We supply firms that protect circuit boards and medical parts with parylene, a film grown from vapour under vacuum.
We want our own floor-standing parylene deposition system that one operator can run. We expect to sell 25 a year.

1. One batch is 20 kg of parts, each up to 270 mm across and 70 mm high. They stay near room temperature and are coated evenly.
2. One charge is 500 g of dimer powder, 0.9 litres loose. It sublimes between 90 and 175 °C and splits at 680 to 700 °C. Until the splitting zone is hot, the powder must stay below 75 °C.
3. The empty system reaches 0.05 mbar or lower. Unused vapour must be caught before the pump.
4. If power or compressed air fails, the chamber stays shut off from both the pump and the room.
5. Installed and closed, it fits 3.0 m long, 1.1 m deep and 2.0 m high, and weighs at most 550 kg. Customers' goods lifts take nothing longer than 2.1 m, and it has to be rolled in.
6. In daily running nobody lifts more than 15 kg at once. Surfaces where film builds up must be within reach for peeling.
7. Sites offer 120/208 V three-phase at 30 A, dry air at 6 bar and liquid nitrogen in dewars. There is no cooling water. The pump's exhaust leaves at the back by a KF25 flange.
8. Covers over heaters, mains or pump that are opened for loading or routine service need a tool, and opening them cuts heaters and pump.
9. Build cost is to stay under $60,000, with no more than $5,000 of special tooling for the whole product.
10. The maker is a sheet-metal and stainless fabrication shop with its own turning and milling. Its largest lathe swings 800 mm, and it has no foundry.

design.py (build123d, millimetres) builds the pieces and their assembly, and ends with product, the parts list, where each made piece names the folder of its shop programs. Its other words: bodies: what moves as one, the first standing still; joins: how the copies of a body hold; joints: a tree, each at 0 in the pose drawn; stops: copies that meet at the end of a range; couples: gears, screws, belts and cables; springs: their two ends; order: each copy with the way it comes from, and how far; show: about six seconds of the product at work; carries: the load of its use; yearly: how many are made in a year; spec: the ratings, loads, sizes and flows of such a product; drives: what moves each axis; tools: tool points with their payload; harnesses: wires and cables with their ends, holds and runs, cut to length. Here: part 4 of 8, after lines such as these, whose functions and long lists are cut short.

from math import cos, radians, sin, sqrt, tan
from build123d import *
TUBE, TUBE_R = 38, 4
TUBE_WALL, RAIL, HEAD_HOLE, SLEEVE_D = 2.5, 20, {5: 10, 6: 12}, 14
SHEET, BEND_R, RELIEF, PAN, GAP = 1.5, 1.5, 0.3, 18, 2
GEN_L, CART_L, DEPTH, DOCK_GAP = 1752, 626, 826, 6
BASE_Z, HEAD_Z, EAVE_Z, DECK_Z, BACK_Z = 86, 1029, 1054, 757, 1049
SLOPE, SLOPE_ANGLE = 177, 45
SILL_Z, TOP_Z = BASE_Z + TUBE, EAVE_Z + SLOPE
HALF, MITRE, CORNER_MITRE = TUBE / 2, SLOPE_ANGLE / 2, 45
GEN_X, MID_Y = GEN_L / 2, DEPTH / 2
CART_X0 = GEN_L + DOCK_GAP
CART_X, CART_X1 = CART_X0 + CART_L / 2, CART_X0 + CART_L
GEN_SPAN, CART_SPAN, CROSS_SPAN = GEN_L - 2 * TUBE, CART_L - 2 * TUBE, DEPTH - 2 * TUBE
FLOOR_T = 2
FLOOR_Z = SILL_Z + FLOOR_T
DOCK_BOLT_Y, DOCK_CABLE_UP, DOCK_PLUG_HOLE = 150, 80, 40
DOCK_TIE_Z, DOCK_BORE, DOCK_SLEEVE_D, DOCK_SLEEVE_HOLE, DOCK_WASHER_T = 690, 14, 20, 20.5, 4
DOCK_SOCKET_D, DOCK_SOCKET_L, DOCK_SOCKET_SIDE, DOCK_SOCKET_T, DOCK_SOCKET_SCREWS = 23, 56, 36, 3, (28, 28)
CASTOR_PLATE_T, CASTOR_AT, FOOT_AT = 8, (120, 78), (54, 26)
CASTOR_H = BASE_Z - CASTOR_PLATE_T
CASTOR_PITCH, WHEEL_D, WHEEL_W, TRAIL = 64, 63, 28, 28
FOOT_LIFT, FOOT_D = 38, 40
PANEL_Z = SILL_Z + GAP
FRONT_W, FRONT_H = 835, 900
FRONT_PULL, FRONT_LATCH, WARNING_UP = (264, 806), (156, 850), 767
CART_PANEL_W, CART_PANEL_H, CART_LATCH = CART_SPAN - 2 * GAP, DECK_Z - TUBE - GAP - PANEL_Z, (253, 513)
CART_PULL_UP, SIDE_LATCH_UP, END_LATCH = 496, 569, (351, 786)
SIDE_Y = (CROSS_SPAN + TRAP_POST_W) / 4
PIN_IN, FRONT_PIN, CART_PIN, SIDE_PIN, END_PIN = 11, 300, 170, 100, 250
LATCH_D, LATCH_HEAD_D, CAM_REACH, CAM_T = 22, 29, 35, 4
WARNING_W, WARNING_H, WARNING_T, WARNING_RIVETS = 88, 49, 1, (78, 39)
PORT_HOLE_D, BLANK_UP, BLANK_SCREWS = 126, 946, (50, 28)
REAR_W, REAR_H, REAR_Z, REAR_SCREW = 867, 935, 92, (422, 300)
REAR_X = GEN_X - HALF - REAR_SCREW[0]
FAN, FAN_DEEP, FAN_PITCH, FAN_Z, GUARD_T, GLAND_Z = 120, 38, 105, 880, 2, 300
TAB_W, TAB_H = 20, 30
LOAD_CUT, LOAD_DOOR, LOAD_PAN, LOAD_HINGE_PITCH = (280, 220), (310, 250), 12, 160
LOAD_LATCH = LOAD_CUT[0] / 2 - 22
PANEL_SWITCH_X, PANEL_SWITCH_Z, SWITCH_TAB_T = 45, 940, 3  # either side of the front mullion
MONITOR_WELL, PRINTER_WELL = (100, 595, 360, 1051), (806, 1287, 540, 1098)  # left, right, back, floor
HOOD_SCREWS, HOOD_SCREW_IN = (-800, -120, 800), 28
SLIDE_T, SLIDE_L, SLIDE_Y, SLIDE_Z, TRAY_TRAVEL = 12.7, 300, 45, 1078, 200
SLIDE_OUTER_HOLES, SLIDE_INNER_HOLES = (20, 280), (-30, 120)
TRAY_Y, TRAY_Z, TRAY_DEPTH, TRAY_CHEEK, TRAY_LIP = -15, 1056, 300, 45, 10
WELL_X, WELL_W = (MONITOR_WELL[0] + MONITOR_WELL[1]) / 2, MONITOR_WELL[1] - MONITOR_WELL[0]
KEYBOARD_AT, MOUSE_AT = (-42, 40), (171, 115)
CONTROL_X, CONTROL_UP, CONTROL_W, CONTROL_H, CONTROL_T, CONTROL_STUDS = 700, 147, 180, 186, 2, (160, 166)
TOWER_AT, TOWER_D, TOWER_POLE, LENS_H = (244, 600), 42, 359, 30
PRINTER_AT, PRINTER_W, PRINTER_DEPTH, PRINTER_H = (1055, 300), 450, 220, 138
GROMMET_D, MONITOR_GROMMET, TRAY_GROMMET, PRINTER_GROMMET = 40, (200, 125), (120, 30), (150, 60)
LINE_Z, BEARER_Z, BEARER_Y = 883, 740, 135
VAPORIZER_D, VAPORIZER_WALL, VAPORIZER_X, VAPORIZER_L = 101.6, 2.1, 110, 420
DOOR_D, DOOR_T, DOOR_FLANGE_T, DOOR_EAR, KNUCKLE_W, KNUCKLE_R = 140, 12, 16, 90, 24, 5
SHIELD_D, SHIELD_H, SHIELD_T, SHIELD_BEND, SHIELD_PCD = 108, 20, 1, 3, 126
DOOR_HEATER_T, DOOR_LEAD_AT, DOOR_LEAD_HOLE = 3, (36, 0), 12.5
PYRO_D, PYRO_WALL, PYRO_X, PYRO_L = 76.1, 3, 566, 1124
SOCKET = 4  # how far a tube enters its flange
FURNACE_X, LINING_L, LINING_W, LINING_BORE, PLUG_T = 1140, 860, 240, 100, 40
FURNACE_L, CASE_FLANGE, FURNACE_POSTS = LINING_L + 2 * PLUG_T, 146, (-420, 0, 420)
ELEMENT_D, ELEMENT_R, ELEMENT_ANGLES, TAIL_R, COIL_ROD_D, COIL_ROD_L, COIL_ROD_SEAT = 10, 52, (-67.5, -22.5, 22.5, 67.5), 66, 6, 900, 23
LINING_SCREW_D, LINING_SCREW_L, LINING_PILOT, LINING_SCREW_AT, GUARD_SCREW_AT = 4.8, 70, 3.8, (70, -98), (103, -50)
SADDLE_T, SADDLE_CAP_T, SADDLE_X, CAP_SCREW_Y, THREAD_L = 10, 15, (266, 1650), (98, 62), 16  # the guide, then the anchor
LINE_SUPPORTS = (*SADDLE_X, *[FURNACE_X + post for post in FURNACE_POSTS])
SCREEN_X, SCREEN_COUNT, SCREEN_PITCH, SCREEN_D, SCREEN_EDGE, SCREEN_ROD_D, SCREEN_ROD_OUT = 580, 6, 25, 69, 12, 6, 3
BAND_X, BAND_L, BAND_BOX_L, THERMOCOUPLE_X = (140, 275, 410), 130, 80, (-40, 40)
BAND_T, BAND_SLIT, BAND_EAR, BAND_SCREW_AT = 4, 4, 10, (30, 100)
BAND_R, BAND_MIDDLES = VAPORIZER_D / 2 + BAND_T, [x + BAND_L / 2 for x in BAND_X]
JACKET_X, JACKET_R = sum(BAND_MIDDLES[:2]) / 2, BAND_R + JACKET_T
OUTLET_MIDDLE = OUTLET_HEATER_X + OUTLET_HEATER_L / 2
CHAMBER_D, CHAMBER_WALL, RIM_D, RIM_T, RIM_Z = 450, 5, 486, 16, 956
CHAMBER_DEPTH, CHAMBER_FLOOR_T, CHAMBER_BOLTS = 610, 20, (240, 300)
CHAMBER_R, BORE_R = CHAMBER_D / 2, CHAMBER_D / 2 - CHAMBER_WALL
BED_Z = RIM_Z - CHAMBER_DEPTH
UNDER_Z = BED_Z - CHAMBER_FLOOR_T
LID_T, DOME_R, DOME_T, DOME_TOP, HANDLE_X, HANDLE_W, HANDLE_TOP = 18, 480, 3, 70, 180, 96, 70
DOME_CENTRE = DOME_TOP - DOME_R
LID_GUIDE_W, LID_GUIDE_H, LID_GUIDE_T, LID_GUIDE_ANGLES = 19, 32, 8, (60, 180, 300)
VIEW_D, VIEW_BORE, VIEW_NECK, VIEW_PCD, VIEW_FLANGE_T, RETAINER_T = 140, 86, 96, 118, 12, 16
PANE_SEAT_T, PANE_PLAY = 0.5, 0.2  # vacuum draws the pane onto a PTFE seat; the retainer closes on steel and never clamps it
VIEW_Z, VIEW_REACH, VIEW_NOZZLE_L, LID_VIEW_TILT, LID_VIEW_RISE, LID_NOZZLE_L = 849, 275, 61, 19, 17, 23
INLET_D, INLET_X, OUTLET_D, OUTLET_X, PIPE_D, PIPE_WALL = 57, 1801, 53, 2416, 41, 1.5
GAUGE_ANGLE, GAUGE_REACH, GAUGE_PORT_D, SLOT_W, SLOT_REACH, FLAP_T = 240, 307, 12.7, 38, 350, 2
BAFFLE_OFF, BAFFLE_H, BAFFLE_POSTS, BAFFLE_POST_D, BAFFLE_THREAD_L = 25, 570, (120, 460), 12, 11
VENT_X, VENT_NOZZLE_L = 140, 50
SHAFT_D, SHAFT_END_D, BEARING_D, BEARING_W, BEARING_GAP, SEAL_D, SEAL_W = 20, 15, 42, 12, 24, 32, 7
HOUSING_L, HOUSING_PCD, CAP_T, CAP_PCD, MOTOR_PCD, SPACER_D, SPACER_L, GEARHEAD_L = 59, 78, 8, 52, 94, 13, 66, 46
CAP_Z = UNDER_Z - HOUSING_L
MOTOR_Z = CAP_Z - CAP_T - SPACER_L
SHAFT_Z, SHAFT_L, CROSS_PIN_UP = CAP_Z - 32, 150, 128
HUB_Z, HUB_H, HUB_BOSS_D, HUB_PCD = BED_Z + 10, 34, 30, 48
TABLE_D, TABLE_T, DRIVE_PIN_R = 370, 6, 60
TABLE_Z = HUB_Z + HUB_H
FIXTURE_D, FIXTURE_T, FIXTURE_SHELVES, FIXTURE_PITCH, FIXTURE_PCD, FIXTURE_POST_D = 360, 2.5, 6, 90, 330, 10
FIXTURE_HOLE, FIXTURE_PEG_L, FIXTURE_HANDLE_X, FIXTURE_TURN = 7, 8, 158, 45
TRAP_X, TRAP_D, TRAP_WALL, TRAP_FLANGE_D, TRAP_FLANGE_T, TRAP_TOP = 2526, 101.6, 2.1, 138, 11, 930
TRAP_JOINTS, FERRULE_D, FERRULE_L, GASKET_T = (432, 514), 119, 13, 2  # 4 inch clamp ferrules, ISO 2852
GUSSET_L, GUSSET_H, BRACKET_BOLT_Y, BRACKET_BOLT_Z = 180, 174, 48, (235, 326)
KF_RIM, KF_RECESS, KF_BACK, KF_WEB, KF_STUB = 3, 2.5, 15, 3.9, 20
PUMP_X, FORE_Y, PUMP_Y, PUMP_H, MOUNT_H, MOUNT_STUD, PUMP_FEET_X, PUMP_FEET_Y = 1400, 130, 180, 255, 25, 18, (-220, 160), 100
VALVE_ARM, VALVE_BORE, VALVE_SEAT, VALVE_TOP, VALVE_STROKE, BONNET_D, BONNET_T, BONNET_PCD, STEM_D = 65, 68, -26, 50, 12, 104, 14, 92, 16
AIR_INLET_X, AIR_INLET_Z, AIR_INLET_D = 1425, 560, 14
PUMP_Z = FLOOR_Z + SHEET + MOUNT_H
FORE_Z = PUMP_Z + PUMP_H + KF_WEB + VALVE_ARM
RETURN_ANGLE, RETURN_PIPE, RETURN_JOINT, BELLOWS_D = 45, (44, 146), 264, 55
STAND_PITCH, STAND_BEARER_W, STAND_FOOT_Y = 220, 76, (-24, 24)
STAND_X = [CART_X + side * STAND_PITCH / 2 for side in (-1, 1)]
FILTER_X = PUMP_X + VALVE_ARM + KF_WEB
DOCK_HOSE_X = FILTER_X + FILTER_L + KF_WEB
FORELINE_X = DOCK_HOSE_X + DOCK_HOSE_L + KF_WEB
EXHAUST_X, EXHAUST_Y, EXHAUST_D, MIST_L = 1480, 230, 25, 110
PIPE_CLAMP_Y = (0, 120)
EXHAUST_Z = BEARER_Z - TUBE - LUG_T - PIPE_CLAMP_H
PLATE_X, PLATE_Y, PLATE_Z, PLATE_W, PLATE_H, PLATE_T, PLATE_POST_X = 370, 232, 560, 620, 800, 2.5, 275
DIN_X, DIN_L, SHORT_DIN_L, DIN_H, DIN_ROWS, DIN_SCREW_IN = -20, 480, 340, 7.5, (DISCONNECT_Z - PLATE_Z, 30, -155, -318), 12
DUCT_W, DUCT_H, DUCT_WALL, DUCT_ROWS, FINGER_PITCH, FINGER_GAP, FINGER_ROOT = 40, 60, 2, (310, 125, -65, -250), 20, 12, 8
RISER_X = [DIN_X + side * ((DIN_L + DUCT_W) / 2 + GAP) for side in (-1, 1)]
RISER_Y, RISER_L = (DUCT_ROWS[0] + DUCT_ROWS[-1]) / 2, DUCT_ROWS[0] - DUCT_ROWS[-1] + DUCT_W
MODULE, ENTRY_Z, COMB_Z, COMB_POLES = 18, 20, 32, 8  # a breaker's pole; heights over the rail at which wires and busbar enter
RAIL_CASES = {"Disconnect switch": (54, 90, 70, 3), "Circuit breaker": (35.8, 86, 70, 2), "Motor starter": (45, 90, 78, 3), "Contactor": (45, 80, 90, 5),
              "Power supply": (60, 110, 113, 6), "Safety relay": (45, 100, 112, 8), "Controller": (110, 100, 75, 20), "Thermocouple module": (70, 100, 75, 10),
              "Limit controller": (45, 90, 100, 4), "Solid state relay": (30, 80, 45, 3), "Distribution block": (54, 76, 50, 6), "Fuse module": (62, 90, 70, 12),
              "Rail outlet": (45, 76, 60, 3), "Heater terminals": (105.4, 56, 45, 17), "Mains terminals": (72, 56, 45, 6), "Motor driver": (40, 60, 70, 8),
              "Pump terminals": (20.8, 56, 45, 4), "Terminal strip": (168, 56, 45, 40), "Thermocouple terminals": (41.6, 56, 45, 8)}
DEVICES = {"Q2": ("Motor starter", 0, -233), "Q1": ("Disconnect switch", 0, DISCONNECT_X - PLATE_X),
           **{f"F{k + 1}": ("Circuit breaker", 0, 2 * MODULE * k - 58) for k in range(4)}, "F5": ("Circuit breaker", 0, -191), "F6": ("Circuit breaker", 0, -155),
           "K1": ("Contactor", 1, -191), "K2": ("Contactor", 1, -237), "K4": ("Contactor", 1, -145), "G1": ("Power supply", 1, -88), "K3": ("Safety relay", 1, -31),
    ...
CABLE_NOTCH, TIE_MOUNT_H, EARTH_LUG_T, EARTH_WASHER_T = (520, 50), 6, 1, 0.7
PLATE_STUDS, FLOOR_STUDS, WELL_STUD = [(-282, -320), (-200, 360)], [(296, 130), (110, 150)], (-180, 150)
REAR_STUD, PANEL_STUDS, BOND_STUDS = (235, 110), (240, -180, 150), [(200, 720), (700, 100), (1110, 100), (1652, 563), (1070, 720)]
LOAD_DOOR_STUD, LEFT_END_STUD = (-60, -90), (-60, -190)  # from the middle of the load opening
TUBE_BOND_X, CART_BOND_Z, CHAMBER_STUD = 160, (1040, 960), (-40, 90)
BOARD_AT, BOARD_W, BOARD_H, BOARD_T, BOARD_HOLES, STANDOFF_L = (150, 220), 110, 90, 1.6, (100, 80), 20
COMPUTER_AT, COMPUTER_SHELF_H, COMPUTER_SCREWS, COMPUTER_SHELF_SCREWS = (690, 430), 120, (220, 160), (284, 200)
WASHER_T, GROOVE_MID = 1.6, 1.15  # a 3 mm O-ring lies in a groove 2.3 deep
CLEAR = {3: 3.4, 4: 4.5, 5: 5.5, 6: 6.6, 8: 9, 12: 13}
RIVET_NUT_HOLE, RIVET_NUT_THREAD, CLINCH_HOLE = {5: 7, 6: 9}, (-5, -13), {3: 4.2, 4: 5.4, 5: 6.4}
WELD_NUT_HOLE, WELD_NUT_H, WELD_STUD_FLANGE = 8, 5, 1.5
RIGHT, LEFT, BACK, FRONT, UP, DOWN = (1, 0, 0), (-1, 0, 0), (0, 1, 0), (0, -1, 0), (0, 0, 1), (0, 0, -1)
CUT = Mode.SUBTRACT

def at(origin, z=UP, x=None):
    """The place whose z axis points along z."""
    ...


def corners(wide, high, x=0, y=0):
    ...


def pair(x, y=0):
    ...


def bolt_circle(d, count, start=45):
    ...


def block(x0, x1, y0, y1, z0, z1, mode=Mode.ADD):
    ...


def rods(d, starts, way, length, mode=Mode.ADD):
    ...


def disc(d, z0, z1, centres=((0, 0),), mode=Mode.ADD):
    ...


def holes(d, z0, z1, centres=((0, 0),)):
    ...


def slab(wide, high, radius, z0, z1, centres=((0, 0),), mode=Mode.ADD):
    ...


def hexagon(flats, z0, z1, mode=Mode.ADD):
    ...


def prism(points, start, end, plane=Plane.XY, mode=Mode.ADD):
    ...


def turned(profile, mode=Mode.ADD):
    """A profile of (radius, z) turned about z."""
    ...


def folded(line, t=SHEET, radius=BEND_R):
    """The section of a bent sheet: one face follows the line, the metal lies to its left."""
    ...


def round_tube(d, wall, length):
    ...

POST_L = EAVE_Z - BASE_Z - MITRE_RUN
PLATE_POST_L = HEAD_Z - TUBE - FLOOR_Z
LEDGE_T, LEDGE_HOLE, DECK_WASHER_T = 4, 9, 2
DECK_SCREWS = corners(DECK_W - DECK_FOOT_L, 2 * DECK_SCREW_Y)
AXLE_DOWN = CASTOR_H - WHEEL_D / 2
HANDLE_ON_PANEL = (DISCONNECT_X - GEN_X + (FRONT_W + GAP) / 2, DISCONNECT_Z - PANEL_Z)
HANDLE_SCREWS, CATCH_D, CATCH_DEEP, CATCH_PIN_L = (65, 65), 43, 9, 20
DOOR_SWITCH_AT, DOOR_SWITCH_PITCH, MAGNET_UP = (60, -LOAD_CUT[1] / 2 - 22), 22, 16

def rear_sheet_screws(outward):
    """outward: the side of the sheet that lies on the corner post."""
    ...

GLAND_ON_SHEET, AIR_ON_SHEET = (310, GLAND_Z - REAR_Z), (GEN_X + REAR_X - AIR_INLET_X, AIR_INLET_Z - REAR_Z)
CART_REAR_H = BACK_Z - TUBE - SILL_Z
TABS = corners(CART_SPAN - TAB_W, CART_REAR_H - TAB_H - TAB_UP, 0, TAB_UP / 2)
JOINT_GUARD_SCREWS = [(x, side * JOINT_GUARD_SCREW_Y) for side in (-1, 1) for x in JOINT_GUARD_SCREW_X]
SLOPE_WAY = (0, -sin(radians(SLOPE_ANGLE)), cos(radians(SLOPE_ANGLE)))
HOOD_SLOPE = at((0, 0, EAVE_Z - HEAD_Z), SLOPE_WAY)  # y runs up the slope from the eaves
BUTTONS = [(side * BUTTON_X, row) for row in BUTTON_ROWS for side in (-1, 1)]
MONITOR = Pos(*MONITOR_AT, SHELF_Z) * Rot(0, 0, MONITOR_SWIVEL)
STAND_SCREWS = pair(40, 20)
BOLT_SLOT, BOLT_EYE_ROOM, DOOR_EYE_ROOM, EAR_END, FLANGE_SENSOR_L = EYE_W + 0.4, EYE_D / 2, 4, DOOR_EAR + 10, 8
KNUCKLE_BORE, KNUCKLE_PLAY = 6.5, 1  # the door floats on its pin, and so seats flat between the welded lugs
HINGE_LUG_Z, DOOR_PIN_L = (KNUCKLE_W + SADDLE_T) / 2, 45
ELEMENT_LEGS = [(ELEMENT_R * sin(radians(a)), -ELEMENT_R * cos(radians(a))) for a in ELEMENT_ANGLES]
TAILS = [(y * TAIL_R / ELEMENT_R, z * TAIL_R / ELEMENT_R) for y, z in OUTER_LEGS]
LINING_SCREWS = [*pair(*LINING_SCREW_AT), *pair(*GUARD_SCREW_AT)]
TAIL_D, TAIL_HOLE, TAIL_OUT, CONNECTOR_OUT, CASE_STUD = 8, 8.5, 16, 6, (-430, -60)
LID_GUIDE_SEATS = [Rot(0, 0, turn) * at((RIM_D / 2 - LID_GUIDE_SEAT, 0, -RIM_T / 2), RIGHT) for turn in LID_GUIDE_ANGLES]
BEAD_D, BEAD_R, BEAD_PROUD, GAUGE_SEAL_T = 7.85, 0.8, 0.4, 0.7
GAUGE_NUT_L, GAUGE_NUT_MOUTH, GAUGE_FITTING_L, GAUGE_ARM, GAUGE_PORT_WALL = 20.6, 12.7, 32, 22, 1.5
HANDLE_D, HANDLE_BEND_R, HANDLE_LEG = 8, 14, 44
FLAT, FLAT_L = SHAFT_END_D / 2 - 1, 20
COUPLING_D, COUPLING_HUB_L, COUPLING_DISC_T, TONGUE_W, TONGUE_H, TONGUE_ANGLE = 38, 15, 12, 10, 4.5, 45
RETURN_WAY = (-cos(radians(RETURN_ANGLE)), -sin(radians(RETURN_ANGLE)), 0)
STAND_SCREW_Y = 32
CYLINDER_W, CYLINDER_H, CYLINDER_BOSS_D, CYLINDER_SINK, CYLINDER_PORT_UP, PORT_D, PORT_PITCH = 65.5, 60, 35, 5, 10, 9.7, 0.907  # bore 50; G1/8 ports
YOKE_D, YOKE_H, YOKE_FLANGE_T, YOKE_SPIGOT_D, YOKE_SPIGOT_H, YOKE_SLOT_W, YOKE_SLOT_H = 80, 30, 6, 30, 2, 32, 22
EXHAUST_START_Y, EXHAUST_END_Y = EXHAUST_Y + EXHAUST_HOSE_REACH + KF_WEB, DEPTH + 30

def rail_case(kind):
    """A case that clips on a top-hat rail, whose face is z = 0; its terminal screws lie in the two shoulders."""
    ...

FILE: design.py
def make_circuit_breaker():
    top = RAIL_CASES["Circuit breaker"][1] / 2
    with BuildPart() as breaker:
        rail_case("Circuit breaker")
        slab(30, 8, 2, 70, 78, [(0, 6)])
        for x in (-MODULE / 2, MODULE / 2):
            block(x - 2.1, x + 2.1, top - 12, top, COMB_Z - 1, COMB_Z + 1, CUT)
    return breaker.part


def make_comb_busbar():
    """Its pins take L1, L2 and L3 in turn."""
    with BuildPart() as comb:
        block(-COMB_POLES * MODULE / 2, COMB_POLES * MODULE / 2, 0, 10, -3, 15)
        with Locations((0, -5.5, 0)):
            with GridLocations(MODULE, 1, COMB_POLES, 1):
                Box(4, 11, 2)
    return comb.part


def make_tie_mount():
    """The cable lies along x on its bridge."""
    with BuildPart() as mount:
        slab(28, 28, 3, 0, 2)
        block(-6, 6, -4, 4, 2, TIE_MOUNT_H)
        block(-3, 3, -4, 4, 2, 4, CUT)
    return mount.part


def make_tie_bridge():
    """Both feet are projection welded; the cable lies along x on top."""
    t = 1.2
    with BuildPart() as bridge:
        prism(folded([(-14, 0), (-5, 0), (-5, TIE_MOUNT_H - t), (5, TIE_MOUNT_H - t), (5, 0), (14, 0)], t, t / 2), -5, 5, Plane.XZ)
    return bridge.part


def make_solid_state_relay():
    wide, _, deep, _ = RAIL_CASES["Solid state relay"]
    with BuildPart() as relay:
        rail_case("Solid state relay")
        block(-3, 3, -26, 26, deep, deep + 72)
        with Locations([(0, 0, deep + 8 * k) for k in range(1, 10)]):
            Box(wide, 52, 2)
    return relay.part


SWITCH_DEEP, SWITCH_SOCKET, SHAFT_IN_HANDLE = RAIL_CASES["Disconnect switch"][2], 25, 10
SWITCH_SHAFT_L = PLATE_Y - PLATE_T - DIN_H - SWITCH_DEEP + SWITCH_SOCKET + SHAFT_IN_HANDLE


def make_disconnect_switch():
    with BuildPart() as switch:
        rail_case("Disconnect switch")
        holes(16.1, SWITCH_DEEP - SWITCH_SOCKET, SWITCH_DEEP)
        holes(20.2, SWITCH_DEEP - SWITCH_SOCKET, SWITCH_DEEP - SWITCH_SOCKET + 4.1)
    return switch.part


def make_disconnect_shaft():
    with BuildPart() as shaft:
        disc(20, 0, 4)
        disc(16, 0, SWITCH_SOCKET + 8)
        block(-4, 4, -4, 4, 0, SWITCH_SHAFT_L)
        chamfer(shaft.edges().group_by(Axis.Z)[-1], 1.5)
        rods(3, [(-CATCH_PIN_L / 2, 0, SWITCH_SHAFT_L - SHAFT_IN_HANDLE - CATCH_DEEP / 2)], RIGHT, CATCH_PIN_L)
    return shaft.part


def make_standoff():
    return round_tube(4.2, 0.6, STANDOFF_L)


def make_interlock_board():
    with BuildPart() as board:
        slab(BOARD_W, BOARD_H, 2, 0, BOARD_T)
        holes(3.2, 0, BOARD_T, corners(*BOARD_HOLES))
    return board.part


def make_computer_shelf():
    foot, side, under = COMPUTER_SHELF_SCREWS[0] / 2 + 10, 130, COMPUTER_SHELF_H - SHEET
    with BuildPart() as shelf:
        prism(folded([(-foot, 0), (-side, 0), (-side, under), (side, under), (side, 0), (foot, 0)]), -120, 120, Plane.XZ)
        holes(CLEAR[4], 0, SHEET, corners(*COMPUTER_SHELF_SCREWS))
        holes(CLINCH_HOLE[5], under, COMPUTER_SHELF_H, corners(*COMPUTER_SCREWS))
    return shelf.part


def make_computer():
    with BuildPart() as computer:
        slab(240, 190, 4, 0, 2)
        block(-100, 100, -110, 110, 0, 80)
        with Locations((0, 0, 80)):
            with GridLocations(14, 1, 13, 1):
                Box(8, 220, 24, mode=CUT)
        holes(CLEAR[5], 0, 2, corners(*COMPUTER_SCREWS))
    return computer.part


def make_fan_frame():
    """Its outlet face is z = 0."""
    with BuildPart() as frame:
        slab(FAN, FAN, 6, -FAN_DEEP, 0)
        holes(FAN - 4, -FAN_DEEP, 0)
        disc(44, -4, 0)
        block(-59, 59, -2, 2, -4, 0)
        block(-2, 2, -59, 59, -4, 0)
        disc(8, -30, -4)
        disc(12, -32, -30)
        holes(4, -FAN_DEEP, 0, corners(FAN_PITCH, FAN_PITCH))
    return frame.part


def make_fan_guard():
    with BuildPart() as guard:
        with BuildSketch():
            for r in range(57, 10, -9):
                Circle(r)
                Circle(r - GUARD_T, mode=CUT)
            for turn in (-45, 45):
                Rectangle(FAN_PITCH * sqrt(2), 2 * GUARD_T, rotation=turn)
        extrude(amount=GUARD_T)
        disc(9, 0, GUARD_T, corners(FAN_PITCH, FAN_PITCH))
        holes(CLEAR[4], 0, GUARD_T, corners(FAN_PITCH, FAN_PITCH))
    return guard.part


def make_fan_rotor():
    with BuildPart() as rotor:
        disc(46, -29.9, -4.1)
        with Locations([Rot(0, 0, 360 * k / 7) * Pos(38, 0, -18) * Rot(40, 0, 0) for k in range(7)]):
            Box(35, 26, 1.5)
        holes(8.1, -30, -4)
    return rotor.part


def make_mains_gland():
    with BuildPart() as gland:
        turned([(0, -11), (16, -11), (16, 0), (17, 0), (17, 32, 5), (0, 32)])
        hexagon(36, 0, 6)
        hexagon(36, 12, 24)
        holes(14.8, -11, 32)
    return gland.part


# Places

def tube_at(origin, along, outside):
    return at(origin, tuple(Vector(along).cross(Vector(outside))), along)


def across(x, z):
    return Pos(x, MID_Y, z) * Rot(0, 0, 90)


def on_line(x, way=RIGHT):
    return at((x, MID_Y, LINE_Z), way)


def on_foreline(x, way=RIGHT):
    return at((x, FORE_Y, FORE_Z), way, UP)


def on_return(distance):
    return at(Vector(TRAP_X, MID_Y, FORE_Z) + Vector(RETURN_WAY) * distance, RETURN_WAY)


def in_chamber(z):
    return Pos(CART_X, MID_Y, z)


def in_trap(z):
    return Pos(TRAP_X, MID_Y, z)


def spread(place, points, z=0, turn=Rot()):
    return [place * Pos(x, y, z) * turn for x, y in points]


def lifted(z):
    return Pos(0, 0, z)


FLIP = Rot(180, 0, 0)
GEN_TURN, CART_TURN = Pos(GEN_L, DEPTH) * Rot(0, 0, 180), Pos(2 * CART_X, DEPTH) * Rot(0, 0, 180)
GEN_ENDS, CART_ENDS = (HALF, GEN_L - HALF), (CART_X0 + HALF, CART_X1 - HALF)
SILL_AXIS, RAIL_IN = BASE_Z + HALF, PAN + RAIL / 2
FRONT_SLOPES = [tube_at(Vector(x, SLOPE / 2, EAVE_Z + SLOPE / 2) - Vector(SLOPE_WAY) * HALF, (0, SLOPE_WAY[2], -SLOPE_WAY[1]), SLOPE_WAY) for x in GEN_ENDS]
FRAME_CORNERS = [(x, y, sx, sy) for x0, x1 in ((0, GEN_L), (CART_X0, CART_X1)) for y, sy in ((0, 1), (DEPTH, -1)) for x, sx in ((x0, 1), (x1, -1))]
CASTORS = [Pos(x + sx * CASTOR_AT[0], y + sy * CASTOR_AT[1], CASTOR_H) for x, y, sx, sy in FRAME_CORNERS]
FORKS = [castor * Rot(0, 0, swivel) for castor, swivel in zip(CASTORS, (-65, -10, -20, -20, -20, -10, -20, -20))]
FEET = [Pos(x + sx * FOOT_AT[0], y + sy * FOOT_AT[1]) for x, y, sx, sy in FRAME_CORNERS]

LEFT_PANEL, RIGHT_PANEL = [at((GEN_X + side * (FRONT_W + GAP) / 2, 0, PANEL_Z), FRONT) for side in (-1, 1)]
CART_PANEL, END_PANEL = at((CART_X, 0, PANEL_Z), FRONT), at((GEN_L, MID_Y, PANEL_Z), RIGHT)
NOTCHED_PANEL, SIDE_PANEL = [at((CART_X1, MID_Y + side * SIDE_Y, PANEL_Z), RIGHT) for side in (-1, 1)]
LEFT_END, CART_LEFT = at((0, MID_Y, SILL_Z), LEFT, FRONT), at((CART_X0, MID_Y, SILL_Z), LEFT, FRONT)
LEFT_REAR, RIGHT_REAR = [at((GEN_X + side * REAR_X, DEPTH + SHEET, REAR_Z), BACK, LEFT) for side in (-1, 1)]
CART_REAR = at((CART_X, DEPTH, SILL_Z + CART_REAR_H / 2), BACK, LEFT)
HATCH = LEFT_END * Pos(0, LINE_Z - SILL_Z, LOAD_PAN)
DOOR_SWITCH = HATCH * Pos(*DOOR_SWITCH_AT, -LOAD_PAN)
PANEL_SWITCHES = [at((GEN_X + side * PANEL_SWITCH_X, PAN, PANEL_SWITCH_Z), FRONT) for side in (-1, 1)]
DOCK_POINTS = [(MID_Y - DOCK_BOLT_Y, SILL_AXIS), (MID_Y + DOCK_BOLT_Y, SILL_AXIS), (DEPTH - HALF, DOCK_TIE_Z)]
HATCH_HINGES = [Pos(-LOAD_PAN, MID_Y + LOAD_DOOR[0] / 2 + 7, LINE_Z + side * LOAD_HINGE_PITCH / 2) for side in (-1, 1)]
LATCHES = [*spread(LEFT_PANEL, pair(*FRONT_LATCH)), *spread(RIGHT_PANEL, pair(*FRONT_LATCH)),
           *[CART_PANEL * Pos(side * CART_LATCH[0], CART_LATCH[1]) * Rot(0, 0, -90 * side) for side in (-1, 1)],
           NOTCHED_PANEL * Pos(0, SIDE_LATCH_UP), SIDE_PANEL * Pos(0, SIDE_LATCH_UP),
           *[END_PANEL * Pos(side * END_LATCH[0], END_LATCH[1]) * Rot(0, 0, -90 * side) for side in (-1, 1)]]
HATCH_LATCH, HATCH_GRIP = HATCH * Pos(LOAD_LATCH, 0) * Rot(0, 0, -90), LOAD_PAN + SHEET
CAMS = [*[latch * lifted(-TUBE) for latch in LATCHES], HATCH_LATCH * lifted(-HATCH_GRIP)]
WARNINGS = [panel * Pos(0, WARNING_UP) for panel in (LEFT_PANEL, RIGHT_PANEL)]
FANS = [sheet * Pos(0, FAN_Z - REAR_Z, -SHEET) for sheet in (LEFT_REAR, RIGHT_REAR)]
DISCONNECT, MAINS_GLAND, DOCK_SOCKET = LEFT_PANEL * Pos(*HANDLE_ON_PANEL), LEFT_REAR * Pos(*GLAND_ON_SHEET), END_PANEL * Pos(0, DOCK_CABLE_UP)

HOOD = Pos(GEN_X, 0, HEAD_Z)
MONITOR_LINER, PRINTER_LINER = [Pos((left + right) / 2, 0, floor - SHEET) for left, right, _, floor in (MONITOR_WELL, PRINTER_WELL)]
CONTROL = HOOD * HOOD_SLOPE * Pos(CONTROL_X - GEN_X, CONTROL_UP, CONTROL_T)
START, LAMP, STOP, RESET = spread(CONTROL, BUTTONS)
SLIDES = [at((MONITOR_WELL[0], SLIDE_Y, SLIDE_Z), RIGHT), at((MONITOR_WELL[1], SLIDE_Y, SLIDE_Z), LEFT)]
TRAY = Pos(WELL_X, TRAY_Y, TRAY_Z)
KEYBOARD, MOUSE = TRAY * Pos(*KEYBOARD_AT, SHEET), TRAY * Pos(MOUSE_AT[0], MOUSE_AT[1] - 30, SHEET + 3)
TOWER, PRINTER = Pos(*TOWER_AT, TOP_Z), Pos(*PRINTER_AT, PRINTER_WELL[3])
LENSES = [TOWER * lifted(TOWER_POLE + 33 + k * LENS_H) for k in range(4)]

DOOR = on_line(VAPORIZER_X)
DOOR_HINGE, SWING_PIN = Pos(VAPORIZER_X - DOOR_T / 2, MID_Y + DOOR_EAR, LINE_Z), Pos(VAPORIZER_X + DOOR_FLANGE_T / 2, MID_Y - DOOR_EAR, LINE_Z)
DOOR_GLAND = DOOR * Pos(*DOOR_LEAD_AT, -DOOR_T - SHIELD_H) * FLIP
FLANGE_SENSOR = DOOR * at((0, -DOOR_D / 2, DOOR_FLANGE_T / 2), FRONT)
HEAT_SCREENS = [on_line(SCREEN_X + k * SCREEN_PITCH) * Pos(0, (SCREEN_D - PYRO_D) / 2 + PYRO_WALL) * Rot(0, 0, 180 * k) for k in range(SCREEN_COUNT)]
FURNACE = Pos(FURNACE_X, MID_Y, LINE_Z)
FURNACE_HALVES = [FURNACE, FURNACE * FLIP]
FURNACE_ENDS = [half * Rot(0, 0, turn) * Pos(-FURNACE_L / 2, 0) for half in FURNACE_HALVES for turn in (0, 180)]  # x points inward
TAIL_ENDS, BLIND_ENDS = FURNACE_ENDS[::2], FURNACE_ENDS[1::2]

FURNACE_TAILS = [half * at((-FURNACE_L / 2 - TAIL_OUT, *tail), LEFT) for half in FURNACE_HALVES for tail in TAILS]

LID = in_chamber(RIM_Z)
VIEWPORTS = [at((CART_X, MID_Y - VIEW_REACH, VIEW_Z), FRONT), LID * lifted(DOME_CENTRE) * Rot(LID_VIEW_TILT, 0, 0) * lifted(DOME_R + LID_VIEW_RISE)]
GAUGE = in_chamber(LINE_Z) * Rot(0, 0, GAUGE_ANGLE) * Pos(GAUGE_REACH, 0)
GAUGE_FACE = GAUGE * at((-GAUGE_ARM - GAUGE_SEAL_T, 0, 0), RIGHT)
BAFFLE = Pos(CART_X - BORE_R + BAFFLE_OFF, MID_Y, BED_Z + 12)
VENT = Pos(CART_X + VENT_X, MID_Y, UNDER_Z + SOCKET - VENT_NOZZLE_L - KF_WEB)
COUPLING = in_chamber(SHAFT_Z - COUPLING_DISC_T / 2)
COUPLING_HUBS = [COUPLING * Rot(0, turn, 0) * lifted(-COUPLING_DISC_T / 2) for turn in (180, 0)]
FIXTURE = in_chamber(TABLE_Z + TABLE_T)
TIERS = [FIXTURE * lifted(k * FIXTURE_PITCH) * Rot(0, 0, k % 2 * FIXTURE_TURN) for k in range(FIXTURE_SHELVES)]
BRACKET = at((CART_X1, MID_Y, 0), RIGHT)
BRACKET_BOLTS = [p for z in BRACKET_BOLT_Z for p in pair(BRACKET_BOLT_Y, z)]
FORELINE_STANDS = [at((x, FORE_Y, FORE_Z), RIGHT) for x in STAND_X]
VALVE, PUMP = Pos(PUMP_X, FORE_Y, FORE_Z), Pos(PUMP_X, PUMP_Y, PUMP_Z)
YOKE = VALVE * lifted(VALVE_TOP + BONNET_T)
CYLINDER = YOKE * lifted(YOKE_H)
PILOT, AIR_INLET = CYLINDER * at((0, CYLINDER_W / 2, CYLINDER_PORT_UP), BACK, LEFT), RIGHT_REAR * Pos(*AIR_ON_SHEET)
DRIP_TRAY = Pos(PUMP_X, PUMP_Y, FLOOR_Z)
MIST = Pos(EXHAUST_X, EXHAUST_Y, PUMP_Z + PUMP_H + KF_WEB)
PIPE_CLAMPS = [Pos(EXHAUST_X, MID_Y + BEARER_Y + y, EXHAUST_Z) for y in PIPE_CLAMP_Y]
KF_JOINTS = {
    50: [at((x, MID_Y, LINE_Z), RIGHT, FRONT) for x in (INLET_X, OUTLET_X)],
    40: [VALVE * lifted(-VALVE_ARM - KF_WEB / 2) * Rot(0, 0, -90), *[on_foreline(x - KF_WEB / 2) for x in (FILTER_X, DOCK_HOSE_X, FORELINE_X)], on_return(RETURN_JOINT) * FLIP * Rot(0, 0, -90)],
    25: [*[MIST * lifted(z) * Rot(0, 0, 90) for z in (-KF_WEB / 2, MIST_L + KF_WEB / 2)], at((EXHAUST_X, EXHAUST_START_Y - KF_WEB / 2, EXHAUST_Z), BACK, DOWN)],
    16: [VENT * lifted(KF_WEB / 2) * FLIP],
}
CLAMP_JOINTS = {**{f"KF{size}": joints for size, joints in KF_JOINTS.items()}, "Trap": [in_trap(z) * Rot(0, 0, turn) * FLIP for z, turn in zip(TRAP_JOINTS, (165, 15))]}

PLATE = at((PLATE_X, PLATE_Y - PLATE_T, PLATE_Z), FRONT)
BOARD = PLATE * Pos(*BOARD_AT, STANDOFF_L - PLATE_T)
COMPUTER = Pos(*COMPUTER_AT, FLOOR_Z + COMPUTER_SHELF_H)


def on_rail(tag):
    _, row, x = DEVICES[tag]
    return PLATE * Pos(x, DIN_ROWS[row], DIN_H)


def entry(tag, side, x=0):
    """Where wires enter the top (side 1) or bottom (side -1) of a device."""
    return on_rail(tag) * at((x, side * RAIL_CASES[DEVICES[tag][0]][1] / 2, ENTRY_Z), (0, side, 0))


TAGS = {kind: [tag for tag, device in DEVICES.items() if device[0] == kind] for kind in RAIL_CASES}
SWITCH = on_rail("Q1")
DUCTS = spread(PLATE, [(DIN_X, row) for row in DUCT_ROWS])
RISERS = [PLATE * Pos(x, RISER_Y) * Rot(0, 0, turn) for x, turn in zip(RISER_X, (-90, 90))]
COVER_EARTHS = [LEFT_REAR * Pos(*REAR_STUD, -SHEET) * FLIP,
                *[panel * at((x, SHEET, -PIN_IN), BACK) for panel, x in zip((LEFT_PANEL, RIGHT_PANEL, END_PANEL), PANEL_STUDS)],
                RIGHT_REAR * Pos(*REAR_STUD, -SHEET) * FLIP]
# Weld studs in pairs, each with what it stands on: process tube to generator, generator to cart across their backs, cart to chamber
BONDED = {"Vaporizer flange": DOOR * at((EAR_END, 0, DOOR_FLANGE_T / 2), RIGHT), "Line bearer-2": Pos(TUBE_BOND_X, MID_Y + BEARER_Y, BEARER_Z),
          "Rear post-2": at((GEN_ENDS[1], DEPTH, CART_BOND_Z[0]), BACK), "Cart dock post": at((CART_ENDS[0], DEPTH, CART_BOND_Z[1]), BACK),
          "Chamber bearer-2": in_chamber(UNDER_Z - TUBE) * Pos(CHAMBER_STUD[0], CHAMBER_BOLTS[1] / 2) * FLIP, "Chamber floor": in_chamber(UNDER_Z) * Pos(*CHAMBER_STUD) * FLIP}
# The face that each earth lug lies on, and how far its stud reaches under it; the last is the weld stud of the furnace
EARTH_POINTS = [*[(place, PLATE_T) for place in spread(PLATE, PLATE_STUDS)], *[(Pos(*stud, FLOOR_Z), FLOOR_T) for stud in FLOOR_STUDS],
                (MONITOR_LINER * Pos(*WELL_STUD) * FLIP, SHEET),
                *[point for cover, stud in zip(COVER_EARTHS, BOND_STUDS) for point in ((cover, SHEET), (Pos(*stud, FLOOR_Z), FLOOR_T))],
                (HATCH * Pos(*LOAD_DOOR_STUD, -SHEET) * FLIP, SHEET), (HATCH * Pos(*LEFT_END_STUD, -LOAD_PAN - SHEET) * FLIP, SHEET),
                (FURNACE * Pos(*CASE_STUD, -LINING_W / 2 - SHEET - WELD_STUD_FLANGE) * FLIP, WELD_STUD_FLANGE)]
*EARTH_STUDS, FURNACE_STUD = [place * lifted(-under) for place, under in EARTH_POINTS]
EARTH_POINTS += [(stud * lifted(WELD_STUD_FLANGE), WELD_STUD_FLANGE) for stud in BONDED.values()]

BEAM_X, BEAM_Z, ROOF_Z, BEARER_UNDER = PLATE_X + PLATE_POST_X, HEAD_Z - HALF, TOP_Z - SHEET, BEARER_Z - TUBE
FRONT_BEARER_Y, REAR_BEARER_Y, CART_BEARER_Y = MID_Y - BEARER_Y, MID_Y + BEARER_Y, MID_Y - CHAMBER_BOLTS[1] / 2
# The cables' lanes: x on the back of the mounting plate, y on the floor and under the roof
HEAT_LANE, DATA_LANE, CONSOLE_LANE, SENSE_LANE, TOP_LANE = 170, 380, 470, 565, 606
PUMP_LANE, DOCK_LANE, PRINTER_LANE, CORD_LANE = 150, 610, 570, 630


def tie_row(name, host, way, along, points):
    return {f"{name} {k}": (host, at(point, way, along)) for k, point in enumerate(points, 1)}


# Cable tie points with the copy that each is fixed to
TIE_MOUNTS = {
    **tie_row("mains", "Cabinet floor-1", UP, BACK, [(260, 340, FLOOR_Z), (MAINS_GLAND.position.X, 600, FLOOR_Z)]),
    **tie_row("pump", "Cabinet floor-1", UP, RIGHT, [(x, PUMP_LANE, FLOOR_Z) for x in (440, 680, 920)]),
    **tie_row("gather", "Cabinet floor-1", UP, BACK, [(390, 380, FLOOR_Z)]),
    **tie_row("floor", "Cabinet floor-1", UP, RIGHT, [*[(x, DOCK_LANE, FLOOR_Z) for x in (520, 760, 1000, 1220)], (1500, MID_Y, FLOOR_Z)]),
    **tie_row("mullion", "Rear mullion-1", FRONT, UP, [(GEN_X, DEPTH - RAIL, z) for z in (260, 480, 700, 900)]),
    **tie_row("header", "Rear header-1", DOWN, RIGHT, [(GEN_X + x, DEPTH - HALF, HEAD_Z - TUBE) for x in (-190, 190)]),
    **tie_row("heat", "Mounting plate-1", BACK, UP, [(HEAT_LANE, PLATE_Y, z) for z in (310, 460, 610)]),
    **tie_row("data", "Mounting plate-1", BACK, UP, [(DATA_LANE, PLATE_Y, z) for z in (450, 670, 900)]),
    **tie_row("console", "Mounting plate-1", BACK, UP, [*[(CONSOLE_LANE, PLATE_Y, z) for z in (320, 500, 670)], (TOP_LANE, PLATE_Y, 930)]),
    **tie_row("sense", "Mounting plate-1", BACK, UP, [(SENSE_LANE, PLATE_Y, z) for z in (350, 560)]),
    **tie_row("interlock", "Mounting plate-1", BACK, RIGHT, [(240, PLATE_Y, 800)]),
    **tie_row("line", "Line bearer-1", DOWN, RIGHT, [(x, FRONT_BEARER_Y, BEARER_UNDER) for x in (230, 560, 800, 1060, 1330, 1605)]),
    **tie_row("bearer", "Line bearer-2", DOWN, RIGHT, [(x, REAR_BEARER_Y, BEARER_UNDER) for x in (670, 850, 1030, 1320)]),
    **tie_row("air", "Line bearer-2", DOWN, BACK, [(AIR_INLET_X, REAR_BEARER_Y, BEARER_UNDER)]),
    **tie_row("panels", "Front header-1", BACK, RIGHT, [(770, TUBE, BEAM_Z)]),
    **tie_row("hinge", "Line bearer-2", FRONT, UP, [(VAPORIZER_X + 20, REAR_BEARER_Y - HALF, BEARER_Z - HALF)]),
    **tie_row("beam", "Cross tube-4", UP, BACK, [(BEAM_X, y, HEAD_Z) for y in (280, 550)]),
    **tie_row("buttons", "Cross tube-4", UP, RIGHT, [(BEAM_X, 205, HEAD_Z)]),
    **tie_row("tower", "Hood-1", DOWN, RIGHT, [(x, TOWER_AT[1], ROOF_Z) for x in (560, 380)]),
    **tie_row("printer", "Hood-1", DOWN, RIGHT, [(x, PRINTER_LANE, ROOF_Z) for x in (660, 860, 1060)]),
    **tie_row("roof", "Hood-1", DOWN, BACK, [(CONTROL_X, 380, ROOF_Z)]),
    **tie_row("cord", "Hood-1", DOWN, RIGHT, [(x, CORD_LANE, ROOF_Z) for x in (880, 1080)]),
    **tie_row("well", "Monitor well-1", DOWN, BACK, [(DATA_LANE, 335, MONITOR_WELL[3] - SHEET)]),
    **tie_row("tray", "Monitor well-1", UP, BACK, [(WELL_X + TRAY_GROMMET[0], 305, MONITOR_WELL[3])]),
    **tie_row("cart", "Chamber bearer-1", DOWN, RIGHT, [(CART_X + x, CART_BEARER_Y, UNDER_Z - TUBE) for x in (-60, 60)]),
    **tie_row("gauge", "Foreline bearer-1", BACK, UP, [(GAUGE.position.X, FORE_Y + STAND_BEARER_W / 2, UNDER_Z - HALF)]),
    **tie_row("vaporizer", "Line bearer-2", FRONT, LEFT, [(x, REAR_BEARER_Y - HALF, BEARER_Z - HALF) for x in (440, 220)]),
    **tie_row("crossing", "Line bearer-1", BACK, UP, [(520, FRONT_BEARER_Y + HALF, BEARER_Z - HALF)]),
}
# Adhesive mounts serve on the cool floor and mounting plate; frames and hood have steel bridges, welded on before they are coated
STUCK_ON = [key for key, (host, _) in TIE_MOUNTS.items() if host in ("Cabinet floor-1", "Mounting plate-1")]
TIE_KINDS = {"Tie mount": STUCK_ON, "Tie bridge": [key for key in TIE_MOUNTS if key not in STUCK_ON]}
TIE_COPIES = {key: f"{kind}-{k}" for kind, keys in TIE_KINDS.items() for k, key in enumerate(keys, 1)}

# Pieces with several copies
PLACES = {
    "Front post": [tube_at((x, HALF, BASE_Z + POST_L / 2), UP, FRONT) for x in GEN_ENDS],
    "Rear post": [tube_at((x, DEPTH - HALF, BASE_Z + POST_L / 2), UP, BACK) for x in GEN_ENDS],
    "Slope tube": [*FRONT_SLOPES, *[GEN_TURN * place for place in reversed(FRONT_SLOPES)]],
    "Ridge tube": [tube_at((x, MID_Y, TOP_Z - HALF), BACK, UP) for x in GEN_ENDS],
    "Cross tube": [across(HALF, SILL_AXIS), across(GEN_L / 3, SILL_AXIS), *[across(PLATE_X + side * PLATE_POST_X, HEAD_Z - HALF) for side in (-1, 1)]],
    "Pump bearer": [across(PUMP_X + x, SILL_AXIS) for x in PUMP_FEET_X],
    "End rail": [*[across(x, BEARER_Z - HALF) for x in (RAIL_IN, GEN_L - RAIL_IN)], *[across(x, UNDER_Z - HALF) for x in (CART_X0 + RAIL_IN, CART_X1 - RAIL_IN)]],
    "Line bearer": [Pos(GEN_X, MID_Y + side * BEARER_Y, BEARER_Z - HALF) for side in (-1, 1)],
    "Plate post": [at((PLATE_X + side * PLATE_POST_X, PLATE_Y + RAIL / 2, FLOOR_Z + PLATE_POST_L / 2), FRONT, UP) for side in (-1, 1)],
    "Castor plate": [at((x, y, BASE_Z - CASTOR_PLATE_T / 2), (0, 0, sx * sy), (sx, 0, 0)) for x, y, sx, sy in FRAME_CORNERS],
    "Panel pin": [Pos((panel * Pos(side * x, -GAP, -PIN_IN)).position) for panel, x in ((LEFT_PANEL, FRONT_PIN), (RIGHT_PANEL, FRONT_PIN), (END_PANEL, END_PIN),
                  (CART_PANEL, CART_PIN), (NOTCHED_PANEL, SIDE_PIN), (SIDE_PANEL, SIDE_PIN)) for side in (-1, 1)],
    "Dock boss": [at((GEN_L, *point), RIGHT) for point in DOCK_POINTS],
    "Dock bolt": [at((CART_X0 + TUBE + DOCK_WASHER_T, *point), RIGHT) for point in DOCK_POINTS],
    "Switch tab": [switch * lifted(SWITCH_TAB_T / 2) * Rot(0, turn, 0) for switch, turn in zip(PANEL_SWITCHES, (0, 180))],
    "Cart front post": [tube_at((x, HALF, (BASE_Z + DECK_Z - HALF) / 2), UP, out) for x, out in zip(CART_ENDS, (LEFT, RIGHT))],
    "Cart top rail": [tube_at((CART_X, y, z - HALF), RIGHT, UP) for y, z in ((HALF, DECK_Z), (DEPTH - HALF, BACK_Z))],
    "Deck bearer": [turn * across(CART_ENDS[1], DECK_Z - HALF) for turn in (CART_TURN, Pos())],
    "Chamber bearer": [Pos(CART_X, MID_Y + side * CHAMBER_BOLTS[1] / 2, UNDER_Z - HALF) for side in (-1, 1)],
    "Corner tab": spread(CART_REAR, TABS, -SHEET),
    "Panel stop": spread(Pos(CART_X, RAIL_IN, DECK_Z - TUBE - TAB_H / 2), pair((CART_SPAN - TAB_W) / 2)),
    "Deck ledge": [in_chamber(DECK_Z - TUBE) * Pos(x, y) * Rot(0, 0, 180 * (x < 0)) for x, y in DECK_SCREWS],
    "Castor mount": CASTORS,
    "Castor fork": FORKS,
    "Castor wheel": [fork * at((TRAIL, 0, -AXLE_DOWN), BACK) for fork in FORKS],
    "Castor bolt": [p for castor in CASTORS for p in spread(castor, corners(CASTOR_PITCH, CASTOR_PITCH), -2.5, FLIP)],
    "Levelling foot": [foot * lifted(FOOT_LIFT) for foot in FEET],
    "Foot lock nut": [foot * lifted(CASTOR_H) * FLIP for foot in FEET],

    "Pull": [*spread(LEFT_PANEL, pair(*FRONT_PULL)), *spread(RIGHT_PANEL, pair(*FRONT_PULL)), *[panel * Pos(0, CART_PULL_UP) for panel in (CART_PANEL, NOTCHED_PANEL, SIDE_PANEL)]],
    "Latch housing": LATCHES,
    "Latch spindle": LATCHES,
    "Latch nut": [latch * lifted(-SHEET) * FLIP for latch in (*LATCHES, HATCH_LATCH)],
    "Latch cam": CAMS,
    "Cam screw": [cam * lifted(-CAM_T) * FLIP for cam in CAMS],
    "Warning plate": WARNINGS,
    "Plate rivet": [p for plate in WARNINGS for p in spread(plate, corners(*WARNING_RIVETS), WARNING_T)],
    "Blanking screw": spread(END_PANEL, corners(*BLANK_SCREWS, 0, BLANK_UP), SHEET),
    "Dock socket screw": spread(DOCK_SOCKET, corners(*DOCK_SOCKET_SCREWS), DOCK_SOCKET_T),
    "Disconnect screw": spread(DISCONNECT, corners(*HANDLE_SCREWS), -SHEET, FLIP),
    "Hinge pin half": HATCH_HINGES,
    "Hinge socket half": HATCH_HINGES,
    "Door switch": [DOOR_SWITCH * lifted(-SHEET), *PANEL_SWITCHES],
    "Door switch screw": [p for face in (DOOR_SWITCH, *[switch * lifted(SWITCH_TAB_T) for switch in PANEL_SWITCHES]) for p in spread(face, pair(DOOR_SWITCH_PITCH / 2))],
    "Panel magnet": [switch * Pos(0, MAGNET_UP, PAN - SHEET) * FLIP for switch in PANEL_SWITCHES],
    "Rear sheet screw": [*spread(LEFT_REAR, rear_sheet_screws(1)), *spread(RIGHT_REAR, rear_sheet_screws(-1)), *spread(CART_REAR, TABS)],
    "Deck screw": spread(in_chamber(DECK_Z - TUBE), DECK_SCREWS, -LEDGE_T - DECK_WASHER_T, FLIP),
    "Joint guard screw": spread(in_chamber(DECK_Z), JOINT_GUARD_SCREWS, SHEET),
    "Grommet": [*[MONITOR_LINER * at((x, MONITOR_WELL[2], z), FRONT) for x, z in (MONITOR_GROMMET, TRAY_GROMMET)],
                PRINTER_LINER * at((PRINTER_GROMMET[0], PRINTER_WELL[2], PRINTER_GROMMET[1]), FRONT)],
    "Fan frame": FANS,
    "Fan rotor": FANS,
    "Fan screw": [p for fan in FANS for p in spread(fan, corners(FAN_PITCH, FAN_PITCH), SHEET)],
    "Fan guard": [fan * lifted(-FAN_DEEP) * FLIP for fan in FANS],
    "Guard screw": [p for fan in FANS for p in spread(fan, corners(FAN_PITCH, FAN_PITCH), -FAN_DEEP - GUARD_T, FLIP)],

    "Hood nut": [HOOD * Pos(x, y, SHEET) for x in HOOD_SCREWS for y in (HOOD_SCREW_IN, DEPTH - HOOD_SCREW_IN)],
    "Hood screw": [HOOD * Pos(x, y, -TUBE_WALL) * FLIP for x in HOOD_SCREWS for y in (HOOD_SCREW_IN, DEPTH - HOOD_SCREW_IN)],
    "Slide channel": SLIDES,
    "Slide runner": SLIDES,
    "Slide screw": [slide * Pos(x, 0, -SHEET) * FLIP for slide in SLIDES for x in SLIDE_OUTER_HOLES],
    "Tray screw": [slide * Pos(x, 0, SLIDE_T + SHEET) for slide in SLIDES for x in SLIDE_INNER_HOLES],
    "Stand screw": spread(MONITOR, STAND_SCREWS, -SHEET, FLIP),
    "Control stud": spread(CONTROL, corners(*CONTROL_STUDS), 0, FLIP),
    "Control nut": spread(CONTROL, corners(*CONTROL_STUDS), -CONTROL_T - SHEET, FLIP),
    "Button body": [START, RESET],
    "Button nut": spread(CONTROL, BUTTONS, -CONTROL_T, FLIP),

    "Hinge lug": [DOOR_HINGE * lifted(z) for z in (-HINGE_LUG_Z, HINGE_LUG_Z + KNUCKLE_PLAY)],
    "Shield screw": spread(DOOR, bolt_circle(SHIELD_PCD, 4), -DOOR_T - SHIELD_T, FLIP),
    "Heat screen": HEAT_SCREENS,
    "Band heater": [on_line(x) for x in BAND_X],
    "Band flap": [on_line(x) for x in BAND_X],
    "Band screw": [on_line(x + along) * at(((BAND_SLIT + BAND_EAR) / 2, BAND_R + BAND_EAR / 2, 0), RIGHT) for x in BAND_X for along in BAND_SCREW_AT],
    "Jacket shell": [on_line(JACKET_X) * Rot(0, turn, 0) for turn in (0, 180)],
    "Outlet shell": [on_line(OUTLET_MIDDLE) * Rot(0, turn, 0) for turn in (0, 180)],
    "Saddle cap screw": [*[Pos(x, MID_Y + side * y, LINE_Z + 12) for x, y in zip(SADDLE_X, CAP_SCREW_Y) for side in (-1, 1)],
                         *[Pos(x, FORE_Y + y, FORE_Z + 12) for x in STAND_X for y in (-STAND_SCREW_Y, STAND_SCREW_Y)]],
    "Bearer screw": [Pos(x, MID_Y + y, BEARER_Z - TUBE_WALL) * FLIP for x in LINE_SUPPORTS for y in (-BEARER_Y, BEARER_Y)],
    "Case end": [end * Pos(-SHEET / 2, 0) for end in FURNACE_ENDS],
    "Furnace plug": [end * Pos(PLUG_T / 2, 0) for end in TAIL_ENDS],
    "Blind plug": [end * Pos(PLUG_T / 2, 0) for end in BLIND_ENDS],
    "Lining screw": [end * at((-SHEET, *screw), LEFT) for end, count in zip(FURNACE_ENDS, (2, 4, 2, 4)) for screw in LINING_SCREWS[:count]],
    "Furnace element": FURNACE_HALVES,
    "Coil rod": [half * at((LINING_L / 2 + COIL_ROD_SEAT, *leg), LEFT) for half in FURNACE_HALVES for leg in ELEMENT_LEGS],
    "Tail connector": FURNACE_TAILS,
    "Tail guard": [end * Pos(-SHEET, 0) for end in TAIL_ENDS],
    "Tail guard screw": [end * at((-2 * SHEET, *screw), LEFT) for end in TAIL_ENDS for screw in pair(*GUARD_SCREW_AT)],
    "Furnace post": [Pos(FURNACE_X + x, MID_Y + y, BEARER_Z) for x in FURNACE_POSTS for y in (-BEARER_Y, BEARER_Y)],
    "Furnace screw": [FURNACE * Pos(x, y, SHEET) for x in FURNACE_POSTS for y in (-BEARER_Y, BEARER_Y)],
    "Thermocouple nut": [FURNACE * Pos(x, 0, -LINING_W / 2 - SHEET) * FLIP for x in THERMOCOUPLE_X],
    "Thermocouple": [FURNACE * Pos(x, 0, -LINING_W / 2 - SHEET - WELD_NUT_H) * FLIP for x in THERMOCOUPLE_X],

    "Chamber bolt": spread(in_chamber(UNDER_Z - TUBE), corners(*CHAMBER_BOLTS), -WASHER_T, FLIP),
    "Chamber washer": spread(in_chamber(UNDER_Z - TUBE), corners(*CHAMBER_BOLTS), 0, FLIP),
    "Lid guide": [LID * seat for seat in LID_GUIDE_SEATS],
    "Lid guide screw": [LID * seat * lifted(LID_GUIDE_T) for seat in LID_GUIDE_SEATS],
    "View seal": [port * lifted(PANE_SEAT_T - GROOVE_MID) for port in VIEWPORTS],
    "Pane seat": VIEWPORTS,
    "View pane": [port * lifted(PANE_SEAT_T) for port in VIEWPORTS],
    "Pane cushion": [port * lifted(PANE_SEAT_T) for port in VIEWPORTS],
    "View retainer": VIEWPORTS,
    "View screw": [p for port in VIEWPORTS for p in spread(port, bolt_circle(VIEW_PCD, 4), RETAINER_T - 5)],
    "Handle": [*spread(LID, pair(HANDLE_X), HANDLE_TOP), *[p for tier in TIERS for p in spread(tier, pair(FIXTURE_HANDLE_X), HANDLE_LEG)]],
    "Baffle cap": [BAFFLE * lifted(z) for z in (-SHEET, BAFFLE_H)],
    "Baffle post": [BAFFLE * at((0.1 - BAFFLE_OFF, 0, z), RIGHT) for z in BAFFLE_POSTS],
    "Baffle screw": [BAFFLE * at((SHEET, 0, z), RIGHT) for z in BAFFLE_POSTS],
    "Lip seal": [in_chamber(UNDER_Z + 5 - k * SEAL_W) for k in (1, 2)],
    "Bearing inner": [in_chamber(CAP_Z + z) for z in (BEARING_W + BEARING_GAP, 0)],
    "Bearing outer": [in_chamber(CAP_Z + z) for z in (BEARING_W + BEARING_GAP, 0)],

    "Housing screw": spread(in_chamber(UNDER_Z), bolt_circle(HOUSING_PCD, 4, 0), -12, FLIP),
    "Bearing cap screw": spread(in_chamber(CAP_Z), bolt_circle(CAP_PCD, 4), -CAP_T, FLIP),
    "Coupling hub": COUPLING_HUBS,
    "Coupling screw": [hub * at((0, -FLAT - 8, -COUPLING_HUB_L / 2), FRONT) for hub in COUPLING_HUBS],
    "Motor spacer": spread(in_chamber(MOTOR_Z), bolt_circle(MOTOR_PCD, 4)),
    "Motor screw": spread(in_chamber(MOTOR_Z), bolt_circle(MOTOR_PCD, 4), -GEARHEAD_L, FLIP),
    "Turntable screw": spread(FIXTURE, bolt_circle(HUB_PCD, 3, 90)),
    "Fixture shelf": TIERS,
    "Fixture post": [p for tier in TIERS for p in spread(tier, bolt_circle(FIXTURE_PCD, 4))],
